We hire out building machinery to contractors who fit out flats, schools and offices. They need a self-propelled robot that sprays interior walls, because painters are scarce and work from ladders causes our worst accident claims.

1. Supply 150 machines a year. The maker is a sheet-metal and machine shop, and can't pay for moulding or press dies at that volume.
2. Spray latex paint and thin putty up to 3.2 m above the floor, with the gun square to the wall and about 300 mm from it.
3. Pass a doorway 800 mm wide and 2,000 mm high when folded.
4. Weigh no more than 500 kg without paint.
5. Follow a wall sideways without turning out for each strip. Travel at 0.4 m/s or more on level floors, cross 25 mm thresholds and climb 8° ramps. All wheels must carry on floors 10 mm out of plane.
6. Deliver paint at up to 22 MPa and up to 8 L/min. Carry at least 45 litres, poured in by hand over a rim no higher than 1.2 m.
7. Work four hours on a charge, from a 48 V battery that suits our depot chargers.
8. Meet IP54. Overspray and spilt paint must not reach drives or electronics.
9. Present an ISO 9409-1-50-4-M6 tool face, rated for 5 kg including gun and hose drag.
10. Stop for people and floor edges, with certified sensing, and have stop buttons in reach. A power cut or a single drive failure must not let a raised load fall. Moving parts must leave room for fingers and hands.
11. Our depot fitters must be able to exchange a failed wheel drive or joint as a unit, and clean the paint path, with ordinary tools.
12. This is a premium machine: uptime on hire matters more than the lowest price, but we will compare tenders.

## Design

**What the room asks for**

1. **Load cases.** I size the base for 532 kg of machine and 80 kg of putty, or 1.5 kN a wheel if shared evenly. The arm's case is 5 kg at full stretch. The lift's case is the whole arm, raised.

2. **A short arm on a lift.** From a shoulder low enough for the doorway, an arm alone would need about 1.8 m of reach, and a much heavier base joint. I use links of 550 and 480 mm and a lift of 840 mm. The shoulder moves between 1,380 and 2,220 mm, so a gun at 3,200 needs 980 mm of the arm's 1,151 mm.

**Getting 840 mm of lift under a lintel**

3. **Two stages.** A single mast for the same carriage would stand about 1,940 mm high, before its head and cables. Instead a stage moves 420 mm on a fixed mast, and two leaf chains over its sheave move the carriage twice as far. Folded, the stage ends at 1,552 mm, below the roof at 1,655.

4. **Rails and mast.** Each stage has two size 25 rails, 770 mm long. The blocks span 350 mm, which leaves exactly 420 mm of travel. With the arm stretched forward, arm, carriage and stage make about 370 N m about the screw. Over block centres 266 mm apart on two rails, that loads each mast block with 0.7 kN against 26.5 kN. The 60 x 60 x 8 steel posts see about 10 MPa of S235's 235, so straight seats matter more than strength. I mill them after welding.

5. **Drive and holding.** The screw carries the stage once and the carriage and arm twice: about 1.45 kN. A 2.4 N m motor, a 2:1 belt and a 10 mm lead give 2π x 4.8 / 0.01 = 3.0 kN before losses. The motor's brake can't hold if the belt breaks, so the screw has its own 8 N m brake against a load of 2.3 N m. Neither brake helps if the ball nut fails, so a bronze safety nut sits on the same block, with 0.4 mm of play in the screw's thread. Its screw holes meet the block's only every quarter turn, or 10 / 4 = 2.5 mm of lead, so shims of up to 2.5 mm under its flange set it in the middle of that play; otherwise it would bind and wear. If 1 mm of the thread's depth bears, its 2.5 turns offer π x 24 x 2.5 = 190 mm², and carry 1,450 / 190 = 8 MPa; bronze yields above 100.

**Following a wall on a poor floor**

6. **Four steered, driven wheels.** Two driven wheels and castors would be simpler, but must turn out for every strip. Each module steers ±135°. Its tyre runs 28 mm outside the steering axis, so dragging a locked wheel round takes about 0.8 x 1,500 x 0.028 = 34 N m; the drive gives 55.

7. **A rocker in front.** Four rigid wheels would leave one light on bad screed. The front pair hangs on a rocker with ±1.55° of swing. Straight ahead, over a 472 mm track, that takes up 12.8 mm. With the wheels turned sideways the track is 416 mm, and it takes up 11.3 mm. That needs the 8 mm gap over the rocker's ends: 7 mm would take up only 9.9 mm. It needs no springs, which would let the raised gun sway.

8. **Traction.** An 8° ramp asks 6,000 N x sin 8° x 0.1 m / 4 = 21 N m a wheel, against 45 rated. A 25 mm step asks about 1,500 x 0.066 = 99 N m, against a peak of 130.

**An arm that lives in overspray**

9. **One joint design, three sizes.** Every joint has a hollow 100:1 strain wave reducer, a frameless motor, a brake and its own drive board. Power and CAN pass through the shafts, so the joints' cables stay out of the mist. The 18 mm paint hose can't pass the 11.7 mm bore, and hangs outside with the gun's two leads.

| Joint | Needed, N m | Reducer rating, N m | Motor x ratio before losses, N m |
|---|---|---|---|
| J2 | about 177, up to 186 | 178 | 240 |
| J3 | about 68, up to 77 | 87 | 140 |
| Wrist | about 22 | 31 | 50 |

J2's sum is 56 N m from the payload, about 80 from forearm and wrists, and about 40 from the upper arm. Its brake holds 2.5 x 100 = 250 N m.

10. **Links and covers.** The upper arm is a 100 mm aluminium tube. At its bored ends, where the wall is 2.5 mm, 186 N m makes about 10 MPa, or 30 at the pin's hole, against a fatigue strength of about 95. Joints plug into sockets with radial screws and three unevenly spaced pins, so they fit one way only. Six zipped fabric bags close the arm against paint.

**Keeping paint in its own half**

11. **Hopper and pump.** The hopper holds 50 litres with its rim at 1,082 mm. A shut-off valve that closes without power lets a fitter open pump and filter under a full hopper. The suction line lies over a drip tray, and a partition stands between the manifold and the electrical panel. Round the far side of the lift the two rooms stay joined, which is a weak spot if a hose bursts.

12. **Gun.** A solenoid needle at the tip stops the spray sharply; a valve on the base would leave the hose to drain through the gun. Stem and seat are both 2.2 mm, so pressure doesn't load the shut needle. On the open one it pushes with 3.8 mm² x 22 MPa = 84 N, against a 105 N closing spring.

13. **The lift's slot.** The stage plate shuts it, between brushes, under a wiper and over a bellows. What still gets in lands in a drained pit.

**Hands, people and edges**

14. **Clearances and stops.** The arm's bracket sinks into a well with 26 mm beside it for fingers. A hand needs 100 mm under it, and the turns of paint hose on the floor take 57 mm, so the lift stops the bracket 160 mm above the floor. A switching strip guards the well's rear edge. Stop buttons on all four sides, scanners and six floor sensors act through a safety relay, without the computer.

**Bought parts and cables**

- Bought: reducers, motors, brakes, bearings, rails, ball screw and its safety nut, pump, valves, battery, sensors, and the drives of wheels, lift and pump.
- A cable chain of 100 mm bend radius carries the arm's supply over the lift.
- The paint hose lies in two turns in the well and pays out through an eye on the bracket.

**Making 150 a year without dies**

- Cabinet and skirts: 1.5 and 2 mm steel, laser-cut, bent, welded and powder-coated.
- Chassis, mast and bracket: welded S235; faces that carry rails or blocks are machined afterwards.
- Joint housings and elbow: sand-cast A356 with 5 mm walls in the barrel. Patterns are affordable, and only seats, faces and holes are machined.
- Motor cans, hubs and flanges: turned aluminium. Rotor shafts: 42CrMo4, with ground tails for bearing and brake.
- Joint caps: printed PA12, which needs no mould.
- Hopper: 304 stainless; shell rolled, cone and lid spun; shell and cone are TIG-welded, and the lid stays loose.

**Assembly and service**

1. Build the wheel modules on the bench and bolt them under chassis and rocker. Add wheel drives and end covers.
2. On the separate deck, fit pit, mast, lift, pump, hopper, manifold and electrical panel.
3. Lower the tower over them, connect the cable chain and slide on the front locker.
4. Bolt this unit to the base through six posts. Fit battery and side skirts.
5. Screw the arm's foot to the bracket. Build the arm on the bench from J1 outward and plug it into the foot, then fit gun, hoses and sleeve. Test with water.

To exchange a joint, open its bag and cap, unplug its leads, punch out the pins and undo the radial screws. The strainer lifts out by its handle, tilted toward the cabinet's open side. The 75 kg battery charges in place; removing it needs a lift table and stands.

**Check against the brief**

| Need | Verdict |
|---|---|
| 150 a year, no dies | Met |
| 3.2 m, gun square | Met at the top; **missed** below roughly 510 mm, with the arm reaching straight ahead |
| Doorway | Met: 708 mm over the stop buttons on both sides; about 1,760 mm high with the arm leaned forward. The bumper asked for below must fit through too |
| 500 kg | **Missed**: about 532 kg estimated. At least 32 kg, plus what is added below, must come out. A cabinet of 2 mm aluminium instead of 1.5 mm steel saves about 5 m² x (11.8 − 5.4) kg/m² = 32 kg; the rest must come out of chassis plate and deck, or out of the battery if the four-hour test leaves room |
| Sideways travel, 0.4 m/s | Met: 0.5 m/s |
| Threshold | To be tested: the torque suffices, but grip and uneven wheel loads decide |
| Ramp | Torque met; stability to be tested. Above 3° the controller must keep lift and arm in, and speed at 0.2 m/s |
| Floor 10 mm out of plane | Met: 8 / 295 x 416 = 11.3 mm when travelling sideways; 12.8 mm straight ahead |
| 22 MPa and 8 L/min | Each met alone, not together: 2.2 kW gives about 4.8 L/min at 22 MPa. Both at once take 2.2 x 8 / 4.8 = 3.7 kW and a larger drive: do you need that? |
| 45 litres, 1.2 m rim | Met: 50 litres, 1,082 mm |
| Four hours | To be tested: 8.3 kWh allows 2.1 kW on average at most, and the pump alone takes 2.2 at full power, so a shift's load must be worked out first. Whether your depot chargers suit isn't shown: I need their voltage, current and LiFePO4 setting |
| IP54 | To be tested, but **missed** if a hose bursts: its paint can still reach the electrical room. A second partition must shut the far side of the lift, with the return hoses sleeved beyond it. It cuts the pump off from the fans, so the pump's cooling must be tested. **Missed** at the wheel drives too, which have no IP rating and stand beside open cut-outs in the chassis plate: they must be sealed types or boxed in |
| Tool face | Met: four M6 on a 50 mm circle, 31.5 mm recess, 6 mm dowel hole |
| 5 kg | To be tested: J2's worst pose asks 186 N m against a rating of 178, but that rating sets the reducer's life at 2,000 rpm, not what it can hold. At J2's top speed, 1,667 rpm, (178 / 186)³ x 2,000 / 1,667 = 1.05 times the rated life is left, and 186 is 43 % of the peak. The motor holds that pose with 1.9 of its 2.4 N m; its heat under the sleeve must be measured |
| Certified sensing of people | **Missed**: the scanners that fit the 65 mm groove aren't certified safety types, and there is no bumper. The groove must be cut lower to take certified scanners that also stop arm, lift and gun. Their beam still passes over anyone lying on the floor, so a certified bumper round the skirt must stop the base there |
| Floor edges | **Missed** on certification: the floor sensors aren't certified safety types either, and must give way to ones that are. Stopping in time is to be tested |
| Stop buttons in reach | Met: one at hand height on each side, 1,080 mm up at the front, 1,350 at the rear and on the far side, and 1,500 over the main door. The console's own button sits only 240 mm above the floor, too low to count |
| Raised load held | Met for power loss, a broken belt and a failed ball nut; **missed** for a failed arm reducer, since nothing else holds the joint. A second brake, for up to 186 N m, won't fit on a joint's output, and robot arms don't carry one: nobody may stand under the raised arm, and you must tell me whether that is enough. If one leaf chain breaks, the other must catch up to 1,450 / 2 = 725 N with a jolt, which is still to be worked out |
| Room for fingers and hands | Fingers beside the bracket: met, 26 mm. A hand under it: met over the hose's two turns, 160 − 57 = 103 mm; whether the hose lies higher when the lift comes down must be tested. **Missed** at the well's rear edge, where the carriage passes at 8 mm and the switching strip must stop it. The edge can't stand 26 mm off, since the pit's wall under it would run into the pump. A second strip must go under the carriage's lower edge instead, its lead must find a way through the cable chain, and the stop of both be tested. **Missed** too where the leaf chains run onto the sheave, which rises bare to 1,967 mm: it needs a guard |
| Exchange and cleaning | Built for: a wheel module hangs on six M8 screws; access and times to be tested |
| Price and uptime | Not costed, and uptime not shown: prices and the life of wearing parts must be worked out before you compare tenders |

Two more weak spots remain. With the arm reaching straight ahead, the upper arm meets the bracket before the gun can stand square below roughly 510 mm, so the foot of the wall needs a tilted gun or a hand finish. 60 mm of that is the price of room for a hand over the hose's turns. Would you accept that? At full pressure only 105 − 84 = 21 N closes the needle, less packing friction; that must be tested with putty.

The model that follows doesn't have the certified sensors, the bumper, the second partition, the strip under the carriage, the sheave's guard, sealed wheel drives or the lighter cabinet yet. I can't release it for building until it has them all and weighs 500 kg at most. I also need your answers on the arm's reducers and the foot of the wall first.

design.py (build123d, millimetres) builds the pieces and their assembly, and ends with product, the parts list, where each made piece names the folder of its shop programs. Part 1 of 6:

FILE: design.py
"""Indoor wall spraying robot: four-wheel-steered base, cabinet, two-stage lift, six-axis arm and airless gun."""
import math
from collections import defaultdict, namedtuple
from functools import cache, wraps

from build123d import *


# ---------------------------------------------------------------- shop standards
# Screws are class 8.8 or better and are set with medium thread locker; glue in a round seat is retaining compound.
PITCH = {3: 0.5, 4: 0.7, 5: 0.8, 6: 1.0, 8: 1.25, 10: 1.5, 12: 1.75, 14: 2.0, 16: 2.0}
CLEAR = {3: 3.4, 4: 4.5, 5: 5.5, 6: 6.6, 8: 9, 10: 11}
CAP_HEAD = {3: (5.5, 2.5), 4: (7, 3), 5: (8.5, 4), 6: (10, 5), 8: (13, 6), 10: (16, 8)}  # ISO 4762: head, key
BUTTON_HEAD = {3: (5.7, 1.65, 2), 4: (7.6, 2.2, 2.5), 5: (9.5, 2.75, 3), 6: (10.5, 3.3, 4), 8: (14, 4.4, 5)}  # ISO 7380: head, height, key
WELD_NUT_HOLE = 7  # DIN 929 M5
SLIP, SPIGOT, PRESS, BEARING_FIT, BOND, LEAD_IN = 0.04, 0.12, 0.02, 0.01, 0.1, 0.5  # on the diameter: play, play in a milled seat, two interferences, glue gap; chamfer
UP = (Align.CENTER, Align.CENTER, Align.MIN)
DOWN = (Align.CENTER, Align.CENTER, Align.MAX)
X, Y, Z = Vector(1, 0, 0), Vector(0, 1, 0), Vector(0, 0, 1)
HERE, FLIP = Location(), Rot(180, 0, 0)

Bore = namedtuple("Bore", "at along d depth thread reamed")
_bores = []


def piece(make):
    """Builds a piece once, and keeps the list of its drilled and tapped holes with it."""
    @cache
    @wraps(make)
    def built(*sizes):
        _bores.clear()
        shape = make(*sizes)
        shape.bores = tuple(_bores)
        return shape
    return built


def frame(origin, z, x=None):
    return Location(Plane(origin, x_dir=x, z_dir=z))


def point(at, x=0, y=0, z=0):
    return (at * Pos(x, y, z)).position


def way(at, x=0, y=0, z=1):
    return point(at, x, y, z) - at.position


def spots(points, z=0, at=HERE):
    return [at * Pos(x, y, z) for x, y in points]


def circle_of(d, count, start=0):
    return [(d / 2 * math.cos(a), d / 2 * math.sin(a)) for a in (math.radians(start + 360 * k / count) for k in range(count))]


def corners(x, y, cx=0, cy=0):
    return [(cx + i * x, cy + k * y) for i in (-1, 1) for k in (-1, 1)]


def from_below(places):
    return [at * FLIP for at in places]


def radial(d, count, z, at=HERE):
    return [at * Rot(0, 0, 360 * (k + 0.5) / count) * Pos(d / 2, 0, z) * Rot(0, 90, 0) for k in range(count)]


def bore(places, d, depth):
    """A round opening that the piece's own process leaves; each place looks out of the work."""
    with Locations(*places):
        Cylinder(d / 2, depth, align=DOWN, mode=Mode.SUBTRACT)


def drill(places, d, depth, thread=None, reamed=False):
    bore(places, d, depth)
    _bores.extend(Bore(tuple(at.position), tuple(-way(at)), d, depth, thread, reamed) for at in places)


def tap(places, size, depth, blind=True, pitch=None):
    """A thread at its major diameter; a blind one has two pitches of core hole under it."""
    pitch = pitch or PITCH[size]
    drill(places, size - pitch, depth + 2 * pitch * blind, (size, pitch, depth, blind))
    bore(places, size, depth)


def block(x, y, z, mode=Mode.ADD):
    """A box between two values of each coordinate."""
    with Locations((min(x), min(y), min(z))):
        Box(abs(x[1] - x[0]), abs(y[1] - y[0]), abs(z[1] - z[0]), align=Align.MIN, mode=mode)


def boss(places, d, height):
    with Locations(*places):
        Cylinder(d / 2, height, align=UP)


def outline(points, plane=Plane.XY):
    """A flat outline through (x, y) or (x, y, corner radius)."""
    with BuildSketch(plane) as sketch:
        Polygon(*[p[:2] for p in points], align=None)
        for x, y, radius in (p for p in points if len(p) == 3):
            fillet(sketch.vertices().sort_by_distance((x, y, 0))[0], radius)
    return sketch.sketch


def rounded(x, y, radius, plane=Plane.XY):
    return outline([(x[0], y[0], radius), (x[1], y[0], radius), (x[1], y[1], radius), (x[0], y[1], radius)], plane)


def slot(length, width, plane):
    with BuildSketch(plane) as sketch:
        SlotOverall(length, width)
    return sketch.sketch


def steps(outside, inside=(), edge=LEAD_IN):
    """The half section of a round piece from steps (diameter, from, to), its proud corners chamfered."""
    line = lambda rows: [Vector(d / 2, z) for d, *ends in rows for z in ends]
    ring = line(outside) + (line(inside)[::-1] if inside else [Vector(0, outside[-1][2]), Vector(0, outside[0][1])])
    points = []
    for a, b, c in zip(ring[-1:] + ring, ring, ring[1:] + ring[:1]):
        proud = edge and b.X and (b - a).cross(c - b).Z > 0 and min((b - a).length, (c - b).length) >= 3 * edge
        points += [b + (a - b).normalized() * edge, b + (c - b).normalized() * edge] if proud else [b]
    return outline([(p.X, p.Y) for p in points], Plane.XZ)


def strip(points, t, plane=Plane.XY):
    """The section of a bent sheet along its middle line; an inner point is (x, y) or (x, y, inside radius), one thickness if not given."""
    path = [Vector(*p[:2]) for p in points]
    runs = [(b - a).normalized() for a, b in zip(path, path[1:])]
    sides = []
    for off in (t / 2, -t / 2):
        last, edges = path[0] + Z.cross(runs[0]) * off, []
        for given, p, u, v in zip(points[1:], path[1:], runs, runs[1:]):
            back = ((given[2] if len(given) > 2 else t) + t / 2) * math.tan(math.radians(u.get_angle(v)) / 2)
            start, end = p - u * back + Z.cross(u) * off, p + v * back + Z.cross(v) * off
            edges += [Edge.make_line(last, start), Edge.make_tangent_arc(start, u, end)]
            last = end
        sides += edges + [Edge.make_line(last, path[-1] + Z.cross(runs[-1]) * off)]
    ends = [Edge.make_line(p + Z.cross(u) * t / 2, p - Z.cross(u) * t / 2) for p, u in ((path[0], runs[0]), (path[-1], runs[-1]))]
    return plane * Face(Wire(sides + ends))


def side_view(y):
    """The plane of x and z at that y."""
    return Plane.XZ.offset(-y)


def end_view(x):
    """The plane of y and z at that x."""
    return Plane.YZ.offset(x)


def level(z):
    return Plane.XY.offset(z)


def sine(angle):
    return math.sin(math.radians(angle))


def cosine(angle):
    return math.cos(math.radians(angle))


# ---------------------------------------------------------------- standard parts
@piece
def make_cap_screw(d, length):
    head, key = CAP_HEAD[d]
    with BuildPart() as screw:
        Cylinder(d / 2, length, align=DOWN)
        Cylinder(head / 2, d, align=UP)
        with BuildSketch(level(d)):
            RegularPolygon(key / 2, 6, major_radius=False)
        extrude(amount=-0.55 * d, mode=Mode.SUBTRACT)
    return screw.part


@piece
def make_button_screw(d, length):
    head, height, key = BUTTON_HEAD[d]
    with BuildPart() as screw:
        revolve(outline([(0, -length), (d / 2, -length), (d / 2, 0), (head / 2, 0), (head / 2, 0.3 * height), (0.7 * key, height), (0, height)], Plane.XZ), Axis.Z)
        with BuildSketch(level(height)):
            RegularPolygon(key / 2, 6, major_radius=False)
        extrude(amount=-0.6 * height, mode=Mode.SUBTRACT)
    return screw.part


@piece
def make_nut(d, across, height):
    with BuildPart() as nut:
        with BuildSketch():
            RegularPolygon(across / 2, 6, major_radius=False)
            Circle(d / 2, mode=Mode.SUBTRACT)
        extrude(amount=height)
    return nut.part


@piece
def make_weld_nut():
    """Its collar centres it in the sheet's hole."""
    with BuildPart() as nut:
        Cylinder(WELD_NUT_HOLE / 2 - 0.04, 0.7, align=DOWN)
        with BuildSketch():
            RegularPolygon(5, 6, major_radius=False)
        extrude(amount=3.3)
        bore([Pos(0, 0, 3.3)], 5, 4)
    return nut.part


@piece
def make_dowel(d, length):
    with BuildPart() as dowel:
        revolve(steps([(d, 0, length)], edge=0.6), Axis.Z)
    return dowel.part


@piece
def make_spring_pin(d, length):
    """ISO 8752, as it sits in its hole; z = 0 is its outer end."""
    with BuildPart() as pin:
        revolve(steps([(d, -length, 0)], [(0.6 * d, -length, 0)], 0.3), Axis.Z)
    return pin.part


@piece
def make_set_screw(d, length):
    """z = 0 is its point."""
    with BuildPart() as screw:
        Cylinder(d / 2, length, align=UP)
        with BuildSketch(level(length)):
            RegularPolygon(d / 4, 6, major_radius=False)
        extrude(amount=-length / 2, mode=Mode.SUBTRACT)
    return screw.part


@piece
def make_ring(inner, outer, height):
    """A plain ring: bearing ring, spacer, washer, magnet ring or length of tube."""
    with BuildPart() as ring:
        Cylinder(outer / 2, height, align=UP)
        Cylinder(inner / 2, height, align=UP, mode=Mode.SUBTRACT)
    return ring.part


@piece
def make_tube(side, wall, length):
    """A length of square tube."""
    with BuildPart() as tube:
        with BuildSketch():
            Rectangle(side, side)
            Rectangle(side - 2 * wall, side - 2 * wall, mode=Mode.SUBTRACT)
        extrude(amount=length)
    return tube.part


# ---------------------------------------------------------------- the lists that the layout fills
places, bodies = defaultdict(list), defaultdict(list, frame=[])
joins, joints, couples, drives, stops, cables, order = [], [], [], [], [], [], []


def listed(v):
    return [round(c, 4) for c in v]


def put(name, body, *ats):
    """Places copies of a piece on a body, and gives their names."""
    names = [f"{name}-{len(places[name]) + k + 1}" for k in range(len(ats))]
    places[name] += ats
    bodies[body] += names
    return names


def join(kind, copies, *others):
    joins.extend([a, b, kind] for a in copies for other in others for b in other)


class Bench:
    """A run of assembly steps: the product's own, or that of a group which is built aside."""

    def __init__(self, name=None, first=()):
        self.name, self.steps = name, [] if name else order
        if first:
            self.steps.append({"put": list(first)})

    def add(self, copies, towards, travel=1500):
        if isinstance(copies, Bench):
            self.steps.append({"group": copies.name, "steps": copies.steps})
            copies = ["@" + copies.name]
        move = {"path": [listed(v) for v in towards]} if isinstance(towards, list) else {"from": listed(towards), "travel": travel}
        self.steps.append({"put": list(copies), **move})
        return copies

    def screws(self, size, length, body, ats, kind="Cap", travel=None, then=()):
        names, sets = put(f"{kind} screw M{size}x{length}", body, *ats), defaultdict(list)
        for name, at in zip(names, ats):
            sets[tuple(listed(way(at)))].append(name)
        for towards, copies in sets.items():
            self.add(copies, [Vector(towards) * travel, *then] if then else towards, travel or length + 10)
        return names


def hinge(name, on, moves, at, limits=None, **words):
    joints.append({"name": name, "type": "hinge", "on": on, "moves": moves, "at": listed(at.position), "axis": listed(way(at)), **({"range": limits} if limits else {}), **words})


def slide(name, on, moves, at, limits, **words):
    joints.append({"name": name, "type": "slide", "on": on, "moves": moves, "at": listed(at.position), "axis": listed(way(at)), "range": limits, **words})


def cable(d, *through, finish="black rubber"):
    """A cable or hose through (body, point, direction)."""
    cables.append({"d": d, "finish": finish, "through": [[body, listed(p), listed(Vector(v).normalized())] for body, p, v in through]})


# ================================================================ base
HALF_L, HALF_W, CORNER = 425, 330, 50
SKIRT_T, SKIRT_SEAM, LEDGE_SEAM, LIP, LEDGE, NECK_INSET, NECK_TOP = 2, 300, 323, 17, 352, 50, 415
SKIRT_LOW = 60
DECK_LOW, DECK_T = 417, 15
DECK = DECK_LOW + DECK_T
CHASSIS_LOW, CHASSIS_T, RIB, RIB_WALL, RIB_X, RIB_Y, LONG_RIB, CENTRE_RIB = 272, 8, 40, 3, 200, 255, 660, 175
CHASSIS = CHASSIS_LOW + CHASSIS_T
POST_BAR, DECK_POST_D = 20, 36
SONAR_AT, SONAR_Z, SONAR_W, SONAR_H = 183, 302, 48, 26
LAMP_Z, LAMP_H, LAMP_START = 150, 18, 350
LAMP_WAY = (372, 308)
SCANNER_AT, SCANNER_D, SCANNER_H, SCANNER_SCREWS = (367, -280), 46, 58, [(-14, 0), (14, 0)]
SKIRT_SCREWS, TRAY_LIP_SCREWS = [(x, 322) for x in (-287, 287)], [(x, 82) for x in (-120, 120)]
END_POSTS, SIDE_POSTS = [(345, -305), (345, 305), (400, -240), (400, 240)], [(-120, -305), (120, -305)]
DECK_POSTS = corners(150, 205) + [(-300, -40), (300, 40)]
CONSOLE_HALF, CONSOLE_LOW, CONSOLE_LEAN = 123, 205, 14
CONSOLE_LENGTH = (LEDGE - SKIRT_T - CONSOLE_LOW) / cosine(CONSOLE_LEAN)
CONSOLE_AT = frame((SKIRT_T - HALF_L, 0, CONSOLE_LOW), (-cosine(CONSOLE_LEAN), 0, sine(CONSOLE_LEAN)), -Y)
CONSOLE_GAP, CONSOLE_BAR = 0.5, 16
CONSOLE_SCREWS = corners(CONSOLE_HALF - CONSOLE_BAR / 2, CONSOLE_LENGTH / 2 - 16, 0, CONSOLE_LENGTH / 2)
DISPLAY_AT, DISPLAY_W, DISPLAY_H = (8, 100), 116, 56
STOP_AT, KEY_AT, BUTTONS, BLUE_BUTTON, SOCKETS = (-82, 36), (82, 36), [(-30, 36), (30, 36)], (55, 36), [(-30, 14), (0, 14), (30, 14)]
VENT_AT, VENT_D = (-137, 205), 60
BATTERY_X, BATTERY_Y, BATTERY_H, TRAY_T, TRAY_FLANGE, TRAY_LOW, NUT_BAR_T = 167, 295, 180, 3, 199, 62, 6
TRAY_SCREWS = [(x, y) for x in (-187, 187) for y in (-240, 0, 240)]
BATTERY_PLAY, BATTERY_SCREWS, TRAY_SLOT = 3, corners(130, 240), 10  # the battery stands free of the tray's walls, and is screwed to its floor
ISOLATOR_AT, ISOLATOR_CUP = (105, 195), 82  # a hand reaches the battery's isolator through the far skirt
BATTERY_PLUG_AT, BATTERY_PLUG_SCREWS, BATTERY_PLUG_H = frame((0, -165, 222), -Y, X), [(-43, 0), (43, 0)], 36
DRAIN_AT, DRAIN_WAY, DRAIN_D = frame((HALF_L, -45, 130), X), (295, -45), 25
DRIP_OUT, DRIP_STUB = (-240, 87), (14, 16, 30)  # the outlet of the drip tray under the deck
WHEEL_DRIVE, WHEEL_DRIVES = (110, 80, 36), corners(78, 90)
TILT_SENSOR, TILT_SENSOR_AT = (40, 30, 20), frame((150, 0, CHASSIS), Z, -Y)

# A wheel module stands on the floor under its steering axis, with +y toward the robot's middle
MODULE_X, MODULE_Y, WHEEL_D, TYRE_W, RIM_D = 300, 208, 200, 50, 160
CHEEK_Y, CHEEK_T, CHEEK_R, CROWN_LOW, CROWN_T, CROWN_D, STEER_BORE = 6, 12, 62, 206, 10, 140, 36
GEAR_MODULE, WHEEL_TEETH, PINION_TEETH, TEETH_W, BACKLASH, PINION_BORE, KEY = 2, 85, 17, 14, 0.12, 14, 5
SLEW_BORE, SLEW_PITCH, SLEW_OD, SLEW_W, SLEW_SINK, SLEW_LOW, PLATE_T = 55, 85, 120, 15, 5.4, 232, 12
SLEW_INNER, SLEW_OUTER = circle_of(65, 8, 22.5), circle_of(105, 8, 22.5)  # bearing RU85: the inner ring is tapped M5, the outer ring counterbored
GEAR_RECESS_D, GEAR_RECESS, CROWN_SCREWS = 76, 6, corners(46, 32)  # the heads of the inner ring's screws lie in the gear, over the crown
PINION_Y = GEAR_MODULE * (WHEEL_TEETH + PINION_TEETH) / 2
GEAR_LOW = CROWN_LOW + CROWN_T
MODULE_TOP = SLEW_LOW + SLEW_W + PLATE_T
STEER_SCREWS, STEER_PILOT = circle_of(70, 4, 45), 50
MODULE_SCREWS = [(x, y) for x in (-70, 70) for y in (-76, -8, 60)]
HUB_SCREWS, DRIVE_SCREWS, DRIVE_FLANGE, HUB_FACE, HUB_DISC = circle_of(48, 6), circle_of(104, 6), 63, 50, 8
AXLE_AT = frame((0, CHEEK_Y, WHEEL_D / 2), -Y, X)
MODULES = [Pos(x, -MODULE_Y) for x in (-MODULE_X, MODULE_X)] + [Pos(x, MODULE_Y) * Rot(0, 0, 180) for x in (-MODULE_X, MODULE_X)]
HALF_TURN, QUARTER_TURN = Rot(0, 0, 180), Rot(0, 0, 90)

# The two front modules hang on a rocker, so that all four tyres carry on a floor that is up to 11 out of plane
ROCKER_T, ROCKER_HALF, ROCKER_FLANGE, ROCKER_SPAN, ROCKER_LOW, ROCKER_Z = 5, 295, 58, 91, 209, 232
ROCKER_PIN, ROCKER_BUSH, ROCKER_LUG_T, BUSH_FLANGE, ROCKER_SLEEVE, ROCKER_PLAY = 16, 22, 16, 3, 34, 0.2
END_WASHER = 2.5
ROCKER_AT = frame((MODULE_X, 0, ROCKER_Z), X, Y)
ROCKER_RISE = MODULE_TOP + ROCKER_T - ROCKER_Z
ROCKER_SWING = math.floor(100 * math.degrees(math.asin((CHASSIS_LOW - ROCKER_Z) / math.hypot(ROCKER_HALF, ROCKER_RISE)) - math.atan(ROCKER_RISE / ROCKER_HALF))) / 100


def carrier(module):
    return "rocker" if module.position.X > 0 else "frame"


def unit_screws(w, h):
    return corners(w / 2 + 6, h / 2 - 8) if h > 100 else [(-w / 2 - 6, 0), (w / 2 + 6, 0)]


@piece
def make_unit(w, h, d, fins=0):
    """A bought electrical unit: a case with mounting ears, cooling fins and a recessed plug."""
    with BuildPart() as unit:
        Box(w + 24, h, 2, align=UP)
        extrude(rounded((-w / 2, w / 2), (-h / 2, h / 2), 3), d)
        if fins:
            with Locations((0, 8, d)), GridLocations((w - 8) / fins, 1, fins, 1):
                Box(3, h - 16, 12, mode=Mode.SUBTRACT)
        block((-w / 4, w / 4), (-h / 2, -h / 2 + 4), (d / 2 - 7, d / 2 + 7), Mode.SUBTRACT)
        bore(spots(unit_screws(w, h), 2), CLEAR[4], 2)
    return unit.part


def mount_unit(bench, name, size, at, length=8):
    bench.add(put(name, "frame", at), way(at), 200)
    bench.screws(4, length, "frame", spots(unit_screws(*size[:2]), 2, at))


@piece
def make_chassis_plate():
    x, y = HALF_L - SKIRT_T - 0.5, HALF_W - SKIRT_T - 0.5
    with BuildPart() as plate:
        extrude(rounded((-x, x), (-y, y), CORNER - SKIRT_T, level(CHASSIS_LOW)), CHASSIS_T)
        for xs, ys in [((-450, -352), (-CONSOLE_HALF - 8, CONSOLE_HALF + 8)), ((-120, 120), (-30, 30)), ((-115, 115), (150, 222)), ((-115, 115), (-222, -150))] + [
                ((p.X - 35, p.X + 35), (p.Y - 35, p.Y + 35)) for p in (point(at, y=PINION_Y) for at in MODULES)]:
            extrude(rounded(xs, ys, 5, level(CHASSIS_LOW)), CHASSIS_T, mode=Mode.SUBTRACT)
        for at in MODULES:
            bore([at * Pos(0, 0, CHASSIS)], 40, CHASSIS_T)
            bore(spots(MODULE_SCREWS, CHASSIS, at), CAP_HEAD[8][0] + 4 if carrier(at) == "rocker" else CLEAR[8], CHASSIS_T)
        bore(spots([DRAIN_WAY], CHASSIS), DRAIN_D + 9, CHASSIS_T)
        bore(spots([DRIP_OUT], CHASSIS), DRIP_STUB[1] + 8, CHASSIS_T)
        bore(spots(DECK_POSTS + corners(*LAMP_WAY), CHASSIS), CLEAR[10], CHASSIS_T)
        tap(from_below(spots(TRAY_SCREWS, CHASSIS_LOW)), 6, CHASSIS_T, blind=False)
        tap([at for p in WHEEL_DRIVES for at in spots(unit_screws(*WHEEL_DRIVE[:2]), CHASSIS, Pos(*p))], 4, CHASSIS_T, blind=False)
        tap(spots(unit_screws(*TILT_SENSOR[:2]), 0, TILT_SENSOR_AT), 4, CHASSIS_T, blind=False)
    return plate.part


@piece
def make_rocker_beam():
    """About the front axle's middle, on the floor."""
    x, z = ROCKER_SPAN + ROCKER_T / 2, MODULE_TOP + ROCKER_T / 2
    with BuildPart() as beam:
        extrude(strip([(ROCKER_FLANGE, z), (x, z), (x, ROCKER_LOW)], ROCKER_T, Plane.XZ), ROCKER_HALF, both=True)
        drill(spots([(u, k * (MODULE_Y - v)) for u, v in MODULE_SCREWS if u > 0 for k in (-1, 1)], MODULE_TOP + ROCKER_T), CLEAR[8], ROCKER_T)
        drill([frame((ROCKER_SPAN + ROCKER_T, 0, ROCKER_Z), X)], ROCKER_PIN, ROCKER_T, reamed=True)
    return beam.part


@piece
def make_rocker_lug():
    """About the rocker's pin; y is up."""
    top = CHASSIS_LOW - ROCKER_Z
    with BuildPart() as lug:
        extrude(outline([(-20, -20, 12), (20, -20, 12), (26, top), (-26, top)]), -ROCKER_LUG_T)
        drill([HERE], ROCKER_BUSH, ROCKER_LUG_T + 8, reamed=True)
    return lug.part


@piece
def make_rocker_bush():
    with BuildPart() as bush:
        revolve(steps([(ROCKER_BUSH + 2 * PRESS, -ROCKER_LUG_T, 0), (ROCKER_BUSH + 6, 0, BUSH_FLANGE)], [(ROCKER_PIN, -ROCKER_LUG_T, BUSH_FLANGE)]), Axis.Z)
    return bush.part


@piece
def make_rocker_pin():
    end = ROCKER_SPAN + ROCKER_T
    with BuildPart() as pin:
        revolve(steps([(ROCKER_PIN - SLIP, -end, end)], edge=0), Axis.Z)
        tap([Pos(0, 0, end), Pos(0, 0, -end) * FLIP], 6, 15)
    return pin.part


@piece
def make_module_spacer():
    """Between a rear module and the chassis."""
    holes = [(0, y) for x, y in MODULE_SCREWS if x > 0]
    with BuildPart() as spacer:
        block((-10, 10), (holes[0][1] - 10, holes[-1][1] + 10), (MODULE_TOP, CHASSIS_LOW))
        drill(spots(holes, CHASSIS_LOW), CLEAR[8], CHASSIS_LOW - MODULE_TOP)
    return spacer.part


@piece
def make_ledge_post():
    height = LEDGE - SKIRT_T - CHASSIS
    with BuildPart() as post:
        Box(POST_BAR, POST_BAR, height, align=UP)
        tap([Pos(0, 0, height)], 5, 12)
    return post.part


@piece
def make_skirt_post():
    with BuildPart() as post:
        Box(POST_BAR, POST_BAR, LEDGE - LIP - 2 - CHASSIS, align=UP)
        tap([frame((0, -POST_BAR / 2, SKIRT_SCREWS[0][1] - CHASSIS), -Y)], 5, 12)
    return post.part


@piece
def make_deck_post():
    height = DECK_LOW - CHASSIS
    with BuildPart() as post:
        revolve(steps([(DECK_POST_D, 0, height)]), Axis.Z)
        tap([Pos(0, 0, height), FLIP], 10, 25)
    return post.part


def sonar_places(rear_or_front):
    """On an end of the base, or on its near side."""
    return [frame((HALF_L, k * SONAR_AT, SONAR_Z), X, Y) if rear_or_front else frame((k * SONAR_AT, -HALF_W, SONAR_Z), -Y, X) for k in (-1, 1)]


@piece
def make_end_skirt(console):
    """Drawn at the front; the rear one is turned round."""
    x, y, r = HALF_L - SKIRT_T / 2, HALF_W - SKIRT_T / 2, CORNER - SKIRT_T
    with BuildPart() as skirt:
        extrude(strip([(SKIRT_SEAM + 0.5, -y), (x, -y, r), (x, y, r), (SKIRT_SEAM + 0.5, y)], SKIRT_T, level(SKIRT_LOW)), LEDGE - SKIRT_T - SKIRT_LOW, dir=Z)
        block((0, LEDGE_SEAM), (-400, 400), (LEDGE - LIP - 1, LEDGE), Mode.SUBTRACT)
        if console:
            block((400, 450), (-CONSOLE_HALF, CONSOLE_HALF), (CONSOLE_LOW, LEDGE), Mode.SUBTRACT)
        else:
            bore([DRAIN_AT], 32.3, SKIRT_T)
        for at in sonar_places(True):
            extrude(slot(SONAR_W - 6, SONAR_H - 6, Plane(at)), -SKIRT_T, mode=Mode.SUBTRACT)
        bore([frame((LAMP_START + 10, k * HALF_W, LAMP_Z), Y * k) for k in (-1, 1)], 6, SKIRT_T)
    return skirt.part


@piece
def make_end_ledge(console):
    back = HALF_L - SKIRT_T - CONSOLE_LENGTH * sine(CONSOLE_LEAN)
    notch = [(HALF_L, -CONSOLE_HALF), (back, -CONSOLE_HALF), (back, CONSOLE_HALF), (HALF_L, CONSOLE_HALF)] if console else []
    with BuildPart() as ledge:
        extrude(outline([(LEDGE_SEAM, -HALF_W), (HALF_L, -HALF_W, CORNER), *notch, (HALF_L, HALF_W, CORNER), (LEDGE_SEAM, HALF_W), (LEDGE_SEAM, 190), (350, 170), (350, -170), (LEDGE_SEAM, -190)], level(LEDGE - SKIRT_T)), SKIRT_T, dir=Z)
        bore(spots(END_POSTS, LEDGE), CLEAR[5], SKIRT_T)
        bore(spots(SCANNER_SCREWS, LEDGE, Pos(*SCANNER_AT)), CLEAR[3], SKIRT_T)
        bore(spots([SCANNER_AT], LEDGE), 14, SKIRT_T)
    return ledge.part


@piece
def make_end_neck():
    """The wall behind the scanners' groove; one corner is cut off for a scanner."""
    x, y = HALF_L - NECK_INSET - SKIRT_T / 2, HALF_W - NECK_INSET - SKIRT_T / 2
    with BuildPart() as neck:
        extrude(strip([(LEDGE_SEAM + 1, -y + 1), (x, -200), (x, y, 28), (LEDGE_SEAM, y)], SKIRT_T, level(LEDGE)), NECK_TOP - LEDGE, dir=Z)
    return neck.part


@piece
def make_side_ledge():
    y, z = SKIRT_T / 2 - HALF_W, LEDGE - SKIRT_T / 2
    with BuildPart() as ledge:
        extrude(strip([(y, LEDGE - LIP), (y, z), (y + NECK_INSET, z), (y + NECK_INSET, NECK_TOP)], SKIRT_T, Plane.YZ), LEDGE_SEAM - 1, both=True)
        bore(spots(SIDE_POSTS, LEDGE), CLEAR[5], SKIRT_T)
    return ledge.part


@piece
def make_side_skirt(isolator=False):
    face = Location(side_view(-HALF_W))
    with BuildPart() as skirt:
        block((0.5 - SKIRT_SEAM, SKIRT_SEAM - 0.5), (-HALF_W, SKIRT_T - HALF_W), (SKIRT_LOW, LEDGE - LIP - 1))
        bore(spots(SKIRT_SCREWS + TRAY_LIP_SCREWS, 0, face), CLEAR[5], SKIRT_T)
        for at in sonar_places(False):
            extrude(slot(SONAR_W - 6, SONAR_H - 6, Plane(at)), -SKIRT_T, mode=Mode.SUBTRACT)
        for rise in range(-27, 28, 9):  # the battery's round vent
            extrude(slot(2 * math.sqrt((VENT_D / 2) ** 2 - rise ** 2), 4, Plane(face * Pos(VENT_AT[0], VENT_AT[1] + rise))), -SKIRT_T, mode=Mode.SUBTRACT)
        if isolator:
            bore(spots([ISOLATOR_AT], 0, face), ISOLATOR_CUP, SKIRT_T)
    return skirt.part


@piece
def make_console_panel():
    with BuildPart() as panel:
        block((CONSOLE_GAP - CONSOLE_HALF, CONSOLE_HALF - CONSOLE_GAP), (CONSOLE_GAP, CONSOLE_LENGTH - CONSOLE_GAP), (-SKIRT_T, 0))
        bore(spots(CONSOLE_SCREWS), CLEAR[4], SKIRT_T)
        with Locations(DISPLAY_AT):
            Box(DISPLAY_W - 7, DISPLAY_H - 7, SKIRT_T, align=DOWN, mode=Mode.SUBTRACT)
        for group, d in (([STOP_AT, KEY_AT], 22), (BUTTONS + [BLUE_BUTTON], 16), (SOCKETS, 12)):
            bore(spots(group), d + 0.3, SKIRT_T)
    return panel.part


@piece
def make_console_bar():
    """On a cheek, it takes two screws of the console's panel."""
    with BuildPart() as bar:
        block((-CONSOLE_BAR / 2, CONSOLE_BAR / 2), (CONSOLE_BAR / 4, CONSOLE_LENGTH - CONSOLE_BAR / 4), (-NUT_BAR_T, 0))
        tap(spots([(0, y) for x, y in CONSOLE_SCREWS if x > 0]), 4, NUT_BAR_T, blind=False)
    return bar.part


@piece
def make_console_cheek():
    x, top = SKIRT_T - HALF_L, LEDGE - SKIRT_T
    with BuildPart() as cheek:
        extrude(outline([(x, CONSOLE_LOW - 5), (x + 8, CONSOLE_LOW - 5), (x + 46, top), (x, top)], Plane.XZ), SKIRT_T / 2, both=True)
    return cheek.part


@piece
def make_display():
    with BuildPart() as display:
        extrude(rounded((-DISPLAY_W / 2, DISPLAY_W / 2), (-DISPLAY_H / 2, DISPLAY_H / 2), 2), 2)
        Box(DISPLAY_W - 8, DISPLAY_H - 8, 16, align=DOWN)
    return display.part


@piece
def make_panel_device(d, head, height, depth):
    """A button or socket for one panel hole; a tall head is a mushroom on a stem."""
    crown = [(d + 6, 0, 6), (d - 4, 6, height - 9), (head, height - 9, height)] if height > 15 else [(head, 0, height - 1), (d - 2, height - 1, height)]
    with BuildPart() as device:
        revolve(steps([(d - 2, -depth, -10), (d, -10, 0), *crown]), Axis.Z)
    return device.part


def mount_device(bench, name, d, ats, t, then=()):
    bench.add(put(name, "frame", *ats), way(ats[0]), 80)
    bench.add(put(f"Panel nut M{d}", "frame", *[at * Pos(0, 0, -t) * FLIP for at in ats]), [way(ats[0]) * -50, *then])


@piece
def make_sonar():
    with BuildPart() as sonar:
        extrude(slot(SONAR_W, SONAR_H, Plane.XY), 3)
        extrude(slot(SONAR_W - 6.5, SONAR_H - 6.5, Plane.XY), -18)
        bore(spots([(-11, 0), (11, 0)], 3), 16, 1.5)
    return sonar.part


@piece
def make_corner_lamp():
    """z = 0 is its middle, and the origin the centre of the skirt's corner."""
    r = CORNER + 2
    with BuildPart() as lamp:
        extrude(strip([(LAMP_START - HALF_L + CORNER, -r), (r * math.tan(math.radians(40)), -r, CORNER), (r * sine(80) + cosine(80), -r * cosine(80) + sine(80))], 4), LAMP_H / 2, both=True)
    return lamp.part


@piece
def make_scanner():
    with BuildPart() as scanner:
        revolve(outline([(0, 0), (SCANNER_D / 2, 0), (SCANNER_D / 2, 14), (SCANNER_D / 2 - 3, SCANNER_H, 3), (0, SCANNER_H)], Plane.XZ), Axis.Z)
        tap(from_below(spots(SCANNER_SCREWS)), 3, 8)
    return scanner.part


@piece
def make_battery_tray():
    x, low, top, y = BATTERY_X + BATTERY_PLAY + TRAY_T / 2, TRAY_LOW + TRAY_T / 2, CHASSIS_LOW - TRAY_T / 2, HALF_W - SKIRT_T - TRAY_T / 2
    with BuildPart() as tray:
        extrude(strip([(-TRAY_FLANGE, top), (-x, top), (-x, low), (x, low), (x, top), (TRAY_FLANGE, top)], TRAY_T, Plane.XZ), BATTERY_Y, both=True)
        extrude(strip([(-y, TRAY_LOW + 34), (-y, low), (y, low), (y, TRAY_LOW + 34)], TRAY_T, Plane.YZ), 145, both=True)
        for at in spots(TRAY_SCREWS, CHASSIS_LOW):
            extrude(slot(TRAY_SLOT, CLEAR[6], Plane(at)), -TRAY_T, mode=Mode.SUBTRACT)
        bore(spots(BATTERY_SCREWS, TRAY_LOW + TRAY_T), CLEAR[8], TRAY_T)
        for turn in (HERE, HALF_TURN):
            bore(spots(TRAY_LIP_SCREWS, 0, turn * Location(side_view(SKIRT_T - HALF_W))), CLEAR[5], TRAY_T)
    return tray.part


@piece
def make_nut_bar():
    """Behind a lip of the battery's tray, it takes the lower screws of a side skirt."""
    (left, height), (right, _) = TRAY_LIP_SCREWS
    with BuildPart() as bar:
        block((left - 10, right + 10), (height - 10, height + 10), (-NUT_BAR_T, 0))
        tap(spots(TRAY_LIP_SCREWS), 5, NUT_BAR_T, blind=False)
    return bar.part


@piece
def make_battery():
    low, cup = TRAY_LOW + TRAY_T, HALF_W - SKIRT_T - 1 - BATTERY_Y
    isolator = HALF_TURN * Location(side_view(-BATTERY_Y)) * Pos(*ISOLATOR_AT)
    with BuildPart() as battery:
        block((-BATTERY_X, BATTERY_X), (-BATTERY_Y, BATTERY_Y), (low, low + BATTERY_H))
        chamfer(battery.edges().filter_by(Axis.Y), 5)
        block((-55, 55), (-BATTERY_Y, BATTERY_PLUG_AT.position.Y), (low + BATTERY_H - 45, low + BATTERY_H), Mode.SUBTRACT)  # recess of the socket
        boss([isolator], ISOLATOR_CUP + 8, cup)
        bore([isolator * Pos(0, 0, cup)], ISOLATOR_CUP, cup - 8)
        with Locations(isolator):
            Box(10, 44, cup - 2, align=UP)  # the isolator's knob
        tap(spots(BATTERY_PLUG_SCREWS, 0, BATTERY_PLUG_AT), 5, 12)
        tap(from_below(spots(BATTERY_SCREWS, low)), 8, 14)
    return battery.part


@piece
def make_battery_plug():
    half = BATTERY_PLUG_H / 2
    with BuildPart() as plug:
        extrude(rounded((-50, 50), (-half, half), 5), 10)
        extrude(rounded((-35, 35), (-half, half), 5), 45)
        bore(spots(BATTERY_PLUG_SCREWS, 10), CLEAR[5], 10)
    return plug.part


def toothed(teeth, plane):
    """Involute teeth of 20 degrees, one of them on +x."""
    pitch = GEAR_MODULE * teeth / 2
    base, tip, root = pitch * cosine(20), pitch + GEAR_MODULE, pitch - 1.25 * GEAR_MODULE
    involute = lambda r: math.degrees(math.tan(a := math.acos(min(base / r, 1))) - a)
    half = lambda r: 90 / teeth - math.degrees(BACKLASH / 2 / pitch) + involute(pitch) - involute(r)
    flank = [max(base, root + 0.6), pitch, tip]
    edges = []
    for k in range(teeth):
        spot = lambda r, a: Vector(r * cosine(360 * k / teeth + a), r * sine(360 * k / teeth + a))
        foot = half(flank[0]) + math.degrees(0.35 / root)
        edges += [Edge.make_line(spot(root, -foot), spot(flank[0], -half(flank[0]))), Edge.make_three_point_arc(*[spot(r, -half(r)) for r in flank]),
                  Edge.make_line(spot(tip, -half(tip)), spot(tip, half(tip))), Edge.make_three_point_arc(*[spot(r, half(r)) for r in flank[::-1]]),
                  Edge.make_line(spot(flank[0], half(flank[0])), spot(root, foot)), Edge.make_line(spot(root, foot), spot(root, 360 / teeth - foot))]
    return plane * Face(Wire(edges))


def steering_blank():
    seat = SLEW_LOW - GEAR_LOW
    return steps([(GEAR_MODULE * (WHEEL_TEETH + 2), 0, TEETH_W), (SLEW_PITCH - 7, TEETH_W, seat), (SLEW_BORE - SLIP, seat, seat + 4)], [(GEAR_RECESS_D, 0, GEAR_RECESS), (STEER_BORE, GEAR_RECESS, seat + 4)], 0)


def pinion_blank():
    return steps([(GEAR_MODULE * (PINION_TEETH + 2), 0, TEETH_W + 2)], [(PINION_BORE, 0, TEETH_W + 2)], 0)


@piece
def make_steering_gear():
    with BuildPart() as gear:
        revolve(steering_blank(), Axis.Z)
        extrude(toothed(WHEEL_TEETH, Plane.XY), 30, mode=Mode.INTERSECT)
        drill(spots(SLEW_INNER, SLEW_LOW - GEAR_LOW), CLEAR[5], SLEW_LOW - GEAR_LOW - GEAR_RECESS)
        tap(from_below(spots(CROWN_SCREWS, 0, QUARTER_TURN)), 8, TEETH_W, blind=False)
    return gear.part


@piece
def make_steering_pinion():
    with BuildPart() as pinion:
        extrude(toothed(PINION_TEETH, Plane.XY), TEETH_W + 2)
        bore([FLIP], PINION_BORE, TEETH_W + 2)
        block((0, PINION_BORE / 2 + 2.3), (-KEY / 2, KEY / 2), (0, TEETH_W + 2), Mode.SUBTRACT)  # keyway DIN 6885
    return pinion.part


@piece
def make_slewing_ring(inner):
    with BuildPart() as ring:
        revolve(steps([(SLEW_PITCH - 0.1 if inner else SLEW_OD, 0, SLEW_W)], [(SLEW_BORE if inner else SLEW_PITCH + 0.1, 0, SLEW_W)], 0), Axis.Z)
        if inner:
            tap(from_below(spots(SLEW_INNER)), 5, SLEW_W, blind=False)
        else:
            bore(from_below(spots(SLEW_OUTER)), CLEAR[5], SLEW_W)
            bore(from_below(spots(SLEW_OUTER)), 9.5, SLEW_SINK)
    return ring.part


@piece
def make_module_plate():
    with BuildPart() as plate:
        extrude(outline([(-84, -90, 10), (84, -90, 10), (84, 72, 6), (42, 86, 6), (42, 140, 10), (-42, 140, 10), (-42, 86, 6), (-84, 72, 6)]), PLATE_T)
        bore([Pos(0, 0, PLATE_T)], SLEW_PITCH + 7, PLATE_T)
        bore([Pos(0, PINION_Y, PLATE_T)], STEER_PILOT + 0.3, PLATE_T)
        drill(spots(STEER_SCREWS, PLATE_T, Pos(0, PINION_Y)), CLEAR[5], PLATE_T)
        tap(from_below(spots(SLEW_OUTER)), 5, PLATE_T, blind=False)
        tap(spots(MODULE_SCREWS, PLATE_T), 8, PLATE_T, blind=False)
    return plate.part


@piece
def make_fork_crown():
    with BuildPart() as crown:
        Cylinder(CROWN_D / 2, CROWN_T, align=UP)
        bore([FLIP], STEER_BORE, CROWN_T)
        drill(spots(CROWN_SCREWS, CROWN_T), CLEAR[8], CROWN_T)
    return crown.part


@piece
def make_fork_cheek():
    """About the wheel's axle; y is up."""
    top = CROWN_LOW - WHEEL_D / 2
    with BuildPart() as cheek:
        extrude(outline([(-CHEEK_R, -CHEEK_R, CHEEK_R - 1), (CHEEK_R, -CHEEK_R, CHEEK_R - 1), (CHEEK_R, 30), (54, top), (13, top), (13, top - 26, 8), (-13, top - 26, 8), (-13, top), (-54, top), (-CHEEK_R, 30)]), -CHEEK_T)
        bore([HERE], 84.4, CHEEK_T)
        tap(spots(DRIVE_SCREWS), 5, CHEEK_T, blind=False)
    return cheek.part


@piece
def make_travel_motor():
    with BuildPart() as motor:
        revolve(steps([(76, -100, -78), (84, -78, 0), (118, 0, 8), (90, 8, HUB_FACE - 6)], edge=1), Axis.Z)
        bore([Pos(0, 0, HUB_FACE - 6)], DRIVE_FLANGE + 0.2, 26)
        bore(spots(DRIVE_SCREWS, 8), CLEAR[5], 8)
    return motor.part


@piece
def make_travel_output():
    with BuildPart() as output:
        revolve(steps([(DRIVE_FLANGE, HUB_FACE - 31.8, HUB_FACE)]), Axis.Z)
        tap(spots(HUB_SCREWS, HUB_FACE), 6, 10)
    return output.part


@piece
def make_wheel_hub():
    out = HUB_FACE + HUB_DISC
    with BuildPart() as hub:
        revolve(steps([(RIM_D - BOND, out - TYRE_W + 2, out)], [(RIM_D - 14, out - TYRE_W + 2, HUB_FACE - 2), (DRIVE_FLANGE + SLIP, HUB_FACE - 2, HUB_FACE), (24, HUB_FACE, out)]), Axis.Z)
        drill(spots(HUB_SCREWS, out), CLEAR[6], HUB_DISC)
    return hub.part


@piece
def make_tyre():
    with BuildPart() as tyre:
        revolve(outline([(RIM_D / 2, 0), (WHEEL_D / 2, 0, 6), (WHEEL_D / 2, TYRE_W, 6), (RIM_D / 2, TYRE_W)], Plane.XZ), Axis.Z)
    return tyre.part


@piece
def make_steering_motor():
    with BuildPart() as motor:
        revolve(steps([(STEER_PILOT, -5, 0), (60, 0, 60)]), Axis.Z)
        extrude(rounded((-31, 31), (-31, 31), 4), 12)
        extrude(rounded((-30, 30), (-30, 30), 8, level(60)), 80)
        bore([Pos(0, 0, -5) * FLIP], 20.2, 30)
        tap(from_below(spots(STEER_SCREWS)), 5, 10, blind=False)
    return motor.part


@piece
def make_steering_shaft():
    """z = 0 is the pinion's lower face; the key is drawn with the shaft."""
    with BuildPart() as shaft:
        revolve(steps([(PINION_BORE - SLIP, 0.5, TEETH_W + 2), (20, TEETH_W + 2, MODULE_TOP - GEAR_LOW + 25.8)]), Axis.Z)
        block((4.5, PINION_BORE / 2 + 2), ((SLIP - KEY) / 2, (KEY - SLIP) / 2), (2, TEETH_W + 2))
        tap([Pos(0, 0, 0.5) * FLIP], 5, 12)
    return shaft.part

def wheel_module(n, at):
    base, fork, wheel, pinion = carrier(at), f"fork {n}", f"wheel {n}", f"steering pinion {n}"
    on = lambda z, y=0: at * Pos(0, y, z)
    axle, pinion_at = at * AXLE_AT, on(GEAR_LOW - 1, PINION_Y) * QUARTER_TURN
    module = Bench(f"module {n}", put("Module plate", base, on(SLEW_LOW + SLEW_W)))
    steer = module.add(put("Steering motor", base, on(MODULE_TOP, PINION_Y)) + put("Steering motor shaft", pinion, pinion_at), Z, 100)
    module.screws(5, 20, base, from_below(spots(STEER_SCREWS, 0, on(SLEW_LOW + SLEW_W, PINION_Y))))
    module.add(put("Slewing bearing outer ring", base, on(SLEW_LOW)) + put("Slewing bearing inner ring", fork, on(SLEW_LOW)), -Z, 100)
    module.screws(5, 20, base, from_below(spots(SLEW_OUTER, SLEW_LOW + SLEW_SINK, at)))
    small = module.add(put("Steering pinion", pinion, pinion_at), -Z, 50)
    large = module.add(put("Steering gear", fork, on(GEAR_LOW) * QUARTER_TURN), -Z, 50)
    module.screws(5, 20, fork, from_below(spots(SLEW_INNER, GEAR_LOW + GEAR_RECESS, at)))
    module.add(put("Pinion washer", pinion, pinion_at * FLIP), -Z, 50)
    module.screws(5, 12, pinion, [pinion_at * FLIP * Pos(0, 0, 2)])
    crown = put("Fork crown", fork, on(CROWN_LOW))
    leg = Bench(fork, crown)
    join("weld", leg.add(put("Fork cheek", fork, axle), -Z, 50), crown)
    module.add(leg, -Z, 100)
    module.screws(8, 20, fork, from_below(spots(CROWN_SCREWS, CROWN_LOW, at)), travel=200)
    travel = module.add(put("Travel motor", fork, axle) + put("Travel motor output", wheel, axle), way(axle), 200)
    module.screws(5, 20, fork, spots(DRIVE_SCREWS, 8, axle))
    hub = put("Wheel hub", wheel, axle)
    rim = Bench(wheel, hub)
    tyre = rim.add(put("Tyre", wheel, axle * Pos(0, 0, HUB_FACE + HUB_DISC + 1 - TYRE_W)), way(axle), 100)
    join("glue", tyre, hub)
    module.add(rim, way(axle), 150)
    module.screws(6, 16, wheel, spots(HUB_SCREWS, HUB_FACE + HUB_DISC, axle))
    hinge(f"steering {n}", base, fork, on(SLEW_LOW), [-135, 135])
    hinge(pinion, base, pinion, pinion_at)
    hinge(wheel, fork, wheel, frame(axle.position, Y))
    couples.append({"follows": pinion, "drive": f"steering {n}", "ratio": -WHEEL_TEETH / PINION_TEETH, "between": small + large})
    drives.append({"joint": f"steering {n}", "by": steer, "rated": 55, "peak": 160, "speed": 90})
    drives.append({"joint": wheel, "by": travel, "rated": 45, "peak": 130, "speed": 286, "brake": True})
    return module


def end_cover(name, turn):
    """Skirt, ledge and neck of one end, welded; then its sensors and lamps."""
    skirt = put(name + " skirt", "frame", turn)
    cover = Bench(name + " cover", skirt)
    ledge = cover.add(put(name + " ledge", "frame", turn), Z, 50)
    join("weld", ledge, skirt, cover.add(put("End neck", "frame", turn), Z, 50))
    if name == "Rear":
        cheeks = cover.add(put("Console cheek", "frame", *[Pos(0, k * (CONSOLE_HALF + SKIRT_T / 2)) for k in (-1, 1)]), X, 200)
        join("weld", cheeks, skirt)
        for cheek, k in zip(cheeks, (1, -1)):
            join("weld", cover.add(put("Console bar", "frame", CONSOLE_AT * Pos(k * (CONSOLE_HALF - CONSOLE_BAR / 2), 0, -SKIRT_T)), X, 200), [cheek])
        panel = cover.add(put("Console panel", "frame", CONSOLE_AT), way(CONSOLE_AT), 80)
        cover.screws(4, 8, "frame", spots(CONSOLE_SCREWS, 0, CONSOLE_AT), "Button")
        join("glue", cover.add(put("Display", "frame", CONSOLE_AT * Pos(*DISPLAY_AT)), way(CONSOLE_AT), 80), panel)
        for device, d, points in (("Stop button", 22, [STOP_AT]), ("Main switch", 22, [KEY_AT]), ("Green button", 16, BUTTONS), ("Blue button", 16, [BLUE_BUTTON]), ("Service socket", 12, SOCKETS)):
            mount_device(cover, device, d, spots(points, 0, CONSOLE_AT), SKIRT_T)
    else:
        mount_device(cover, "Drain coupling", 32, [DRAIN_AT], SKIRT_T)
    scanner = turn * Pos(*SCANNER_AT, LEDGE)
    cover.add(put("Laser scanner", "frame", scanner), Z, 100)
    cover.screws(3, 8, "frame", from_below(spots(SCANNER_SCREWS, -SKIRT_T, scanner)))
    join("glue", cover.add(put("Ultrasonic sensor", "frame", *[turn * at for at in sonar_places(True)]), way(turn, 1, 0, 0), 50), skirt)
    for side, flip in ((-1, HERE), (1, FLIP)):
        join("glue", cover.add(put("Corner lamp", "frame", turn * Pos(HALF_L - CORNER, side * (HALF_W - CORNER), LAMP_Z) * flip), way(turn, 1, side, 0), 50), skirt)
    return cover


chassis = put("Chassis plate", "frame", HERE)
robot = Bench(None, chassis)
for name, ats in (("Long rib", [frame((-LONG_RIB / 2, k * RIB_Y, CHASSIS + RIB / 2), X, Y) for k in (-1, 1)]),
                  ("Cross rib", [frame((k * RIB_X, RIB / 2 - RIB_Y, CHASSIS + RIB / 2), Y, X) for k in (-1, 1)]),
                  ("Centre rib", [frame((RIB_X + RIB / 2, 0, CHASSIS + RIB / 2), X, Y)]),
                  ("Ledge post", [at for turn in (HERE, HALF_TURN) for at in spots(END_POSTS + SIDE_POSTS, CHASSIS, turn)]),
                  ("Skirt post", [turn * Pos(x, SKIRT_T + POST_BAR / 2 - HALF_W, CHASSIS) for turn in (HERE, HALF_TURN) for x, _ in SKIRT_SCREWS])):
    join("weld", robot.add(put(name, "frame", *ats), Z, 200), chassis)
join("weld", ["Centre rib-1"], ["Cross rib-2"])
ROCKER_ENDS = [ROCKER_AT, ROCKER_AT * Rot(0, 180, 0)]
ROCKER_LUGS = [end * Pos(0, 0, ROCKER_SPAN - ROCKER_SLEEVE - ROCKER_PLAY - BUSH_FLANGE) for end in ROCKER_ENDS]
rocker_lugs = robot.add(put("Rocker lug", "frame", *ROCKER_LUGS), -Z, 100)
join("weld", rocker_lugs, chassis)
for lug, at in zip(rocker_lugs, ROCKER_LUGS):
    join("press", robot.add(put("Rocker bush", "frame", at), way(at), 30), [lug])
robot.add(put("Rocker pin", "rocker", ROCKER_AT), X, 250)
for turn, end in zip((HERE, HALF_TURN), ROCKER_ENDS):
    robot.add(put("Rocker sleeve", "rocker", end * Pos(0, 0, ROCKER_SPAN - ROCKER_SLEEVE)), way(end), 100)
    robot.add(put("Rocker beam", "rocker", Pos(MODULE_X, 0) * turn), way(end), 100)
    robot.add(put("Rocker washer", "rocker", end * Pos(0, 0, ROCKER_SPAN + ROCKER_T)), way(end), 30)
    robot.screws(6, 16, "rocker", [end * Pos(0, 0, ROCKER_SPAN + ROCKER_T + END_WASHER)])
hinge("rocker", "frame", "rocker", ROCKER_AT, [-ROCKER_SWING, ROCKER_SWING], holds_by="load")  # the beams' ends meet the chassis
for n, at in enumerate(MODULES, 1):
    rear = carrier(at) == "frame"
    if rear:
        robot.add(put("Module spacer", "frame", *spots([(x, 0) for x, y in MODULE_SCREWS if y > 0], 0, at)), -Z, 50)
    robot.add(wheel_module(n, at), -Z, 500)
    robot.screws(8, 30 if rear else 16, carrier(at), spots(MODULE_SCREWS, CHASSIS if rear else MODULE_TOP + ROCKER_T, at))
for p in WHEEL_DRIVES:
    mount_unit(robot, "Wheel drive", WHEEL_DRIVE, Pos(*p, CHASSIS))
mount_unit(robot, "Tilt sensor", TILT_SENSOR, TILT_SENSOR_AT)
for name, turn in (("Front", HERE), ("Rear", HALF_TURN)):
    robot.add(end_cover(name, turn), way(turn, 1, 0, 0), 300)
    robot.add(put("Side ledge", "frame", turn), Z, 200)
    robot.screws(5, 10, "frame", spots(END_POSTS + SIDE_POSTS, LEDGE, turn), "Button")


# ================================================================ lift
SEAT, BRACKET_LOW, BRACKET_FRONT, BRACKET_HALF, BRACKET_CHAMFER = 1470, 1340, 410, 150, 17
ARM_X, ARM_Y, FOOT_CIRCLE, FOOT_SCREWS, FOOT_BORE = 330, -72, 128, 6, 50
STAGE_DOWN, STAGE_UP = 120, 300  # the carriage goes twice as far
MAST_X, MAST_Y, POST, POST_WALL, MAST_FOOT_T, MAST_TOP, POST_CAP_T, MAST_PLATE_T = 23, 110, 60, 8, 12, 1390, 10, 12
RAIL_SEAT, SEAT_RUN_OUT, SHOULDER_SHORT, BLOCK_SEAT, BLOCK_SEAT_W = 2, 28, 2, 0.4, 50  # seats of rails and blocks, machined after welding
BLOCK_THREAD, BLOCK_SINK, BLOCK_SINK_D, CARRIAGE_SINK, CARRIAGE_SINK_D = 8, 7, 11, 4, 12  # the blocks' screws lie under the faces of stage and carriage
RAIL_L, RAIL_W, RAIL_H, RAIL_SINK, RAIL_PITCH, BLOCK_L, BLOCK_W, BLOCK_H, BLOCK_HOLES = 770, 23, 22, 9, 60, 84, 48, 40, corners(17.5, 17.5)  # size 25
MAST_RAIL_LOW, STAGE_RAIL_LOW, STAGE_RAIL_Y, BUFFER_L, BUFFER_H = 560, 870, 60, 22, 18
STAGE_LOW, STAGE_TOP, STAGE_T, CARRIAGE_LOW, CARRIAGE_T, SEAT_T, SIDE_T = 670, 1672, 20, 985, 10, 12, 6
MAST_FACE = MAST_X + POST / 2
POST_X = MAST_X + RAIL_SEAT
STAGE_BACK = MAST_FACE + BLOCK_H
CARRIAGE_BACK = STAGE_BACK + STAGE_T + BLOCK_H - BLOCK_SEAT
CARRIAGE_FACE = CARRIAGE_BACK + CARRIAGE_T
POST_LOW = DECK + MAST_FOOT_T
RAIL_HOLES = [(25 + RAIL_PITCH * k, 0) for k in range(13)]
BUFFER_HOLES = [(-BUFFER_L / 2, 0), (RAIL_L + BUFFER_L / 2, 0)]
BLOCKS = [STAGE_DOWN + BLOCK_L / 2, RAIL_L - STAGE_UP - BLOCK_L / 2]
MAST_RAILS = [frame((MAST_FACE, k * MAST_Y, MAST_RAIL_LOW), X, Z) for k in (-1, 1)]
STAGE_RAILS = [frame((STAGE_BACK + STAGE_T, k * STAGE_RAIL_Y, STAGE_RAIL_LOW), X, Z) for k in (-1, 1)]
MAST_SCREWS = [(x, y) for x in (-28, 72) for y in (-120, 120)] + [(74, 0)]
HEAD_SCREWS = [(POST_X + x, y) for x in (-14, 14) for y in (-MAST_Y, MAST_Y)]
STAY_Y, STAY_ZS = -127, (810, 1252)
BLOCK_STEEL, LIMIT_W, LIMIT_EARLY, LIMIT_HOLES = 58, 16, 5, [(-8, 0), (8, 0)]  # a block's steel reaches a sensor's middle 5 before the buffer
LIMIT_ZS = [MAST_RAIL_LOW + end + k * ((BLOCK_L - BLOCK_STEEL) / 2 + LIMIT_EARLY) for end, k in ((0, 1), (RAIL_L, -1))]
DRIVE_PLATE, SCREW_LEAD, NUT_SEAT, NUT_BLOCK_H = 562, 10, 795, 40  # ball screw 25 x 10
SUPPORT_FLANGE, SUPPORT_PILOT, SUPPORT_SINK, SUPPORT_NUT, SUPPORT_SPACER, SUPPORT_FLOAT = 22, 30, 10, 11, 16, 1  # FK20; it is lined up by the nut before it is tightened
SUPPORT_SEAT, SUPPORT_SLEEVE = DRIVE_PLATE + SUPPORT_SPACER, SUPPORT_FLANGE + SUPPORT_PILOT + 1
SCREW_LOW, JOURNAL = SUPPORT_SEAT + SUPPORT_FLANGE + 1, SUPPORT_SLEEVE + SUPPORT_NUT
SCREW_BRAKE_D, SCREW_BRAKE_L, SCREW_BRAKE_HUB, SCREW_BRAKE_SCREWS = 103, 60, 40, circle_of(90, 3)  # 8 N m against the load's 2.3, whatever the belt does
THREAD_TOP = MAST_TOP - SCREW_BRAKE_L
NUT_SCREWS = [(25.5 * cosine(a), 25.5 * sine(a)) for a in (0, 45, 135, 180, 225, 315)]
NUT_BLOCK_SCREWS = corners(26, 10, 0, NUT_SEAT + NUT_BLOCK_H / 2)
SAFETY_NUT_SCREWS, SAFETY_NUT_FLANGE = circle_of(59, 4, 45), 8
SUPPORT_SCREWS, SERVO_SCREWS, SERVO_PILOT = circle_of(70, 4, 45), circle_of(90, 4, 45), 70
BELT_CENTRES, BELT_ANGLE, BELT_LOW, BELT_W, BELT_T, PULLEY_TEETH = 121, 207, 516, 15, 1.2, (48, 24)  # HTD 5M, 425 long
BELT_TAKE_UP, PULLEY_FLANGE, WIDE_WASHER = 1.5, 1.5, 1.6
PULLEYS = {"Screw": (PULLEY_TEETH[0], 15, 5, -1 - PULLEY_FLANGE, 21), "Motor": (PULLEY_TEETH[1], 19, 6, -1, 41)}  # teeth, bore, key DIN 6885, from and to
SERVO_AT = (MAST_X + BELT_CENTRES * cosine(BELT_ANGLE), BELT_CENTRES * sine(BELT_ANGLE))
JACK_AT, JACK_GAP, JACK_T = frame((SERVO_AT[0] + 40, SERVO_AT[1], DRIVE_PLATE + 7), X, Y), 9, 10  # a screw there pushes the motor off and keeps the belt tight
SHEAVE_Z, SHEAVE_R, SHEAVE_HALF, AXLE_D, AXLE_FLAT, AXLE_HALF, AXLE_SCREW_Y, LEAF_Y = 1625, 40, 28, 20, 6, 50, 40, 17
SHEAVE_X = STAGE_BACK - AXLE_FLAT
ANCHOR_Z, ANCHOR_H, ANCHOR_D = 1010, 20, 14
HEAD_REAR, HEAD_FRONT, HEAD_TONGUE = -17, STAGE_BACK - 2, 72
HEAD_COVER_T, HEAD_COVER_HALF, BEARING_SINK, HOOD_GASKET_T = 1, 67, 1.5, 10  # a cover, set on sealant, shuts the screw's upper bearing in
HEAD_TOP = MAST_TOP + MAST_PLATE_T + HEAD_COVER_T
PIT_FLOOR_T, PLEATS, PLEAT_T, BELLOWS_END_T = 5, 36, 1.5, 1.5

# The cable chain stands between an end that is screwed to the tower and an end that is screwed to the arm's bracket
CHAIN_X, CHAIN_Y, CHAIN_Z, CHAIN_R, CHAIN_H, CHAIN_W, CHAIN_LINK, CHAIN_PLATE, BOW_LINKS = 100.5, -204, 1680, 100, 45, 92, 45, 9, 7
CHAIN_REAR_LINKS, CHAIN_END_H, HOLDER_T, CHAIN_LOW, GUIDE_SIZE, GUIDE_WALL, GUIDE_TOP = 11, 30, 5, 1000, (50, 100), 1.5, 1520
CHAIN_SCREWS, CHAIN_LANES, CHAIN_WINDOW = corners(13, 37), (-12, 12), (26, 54)
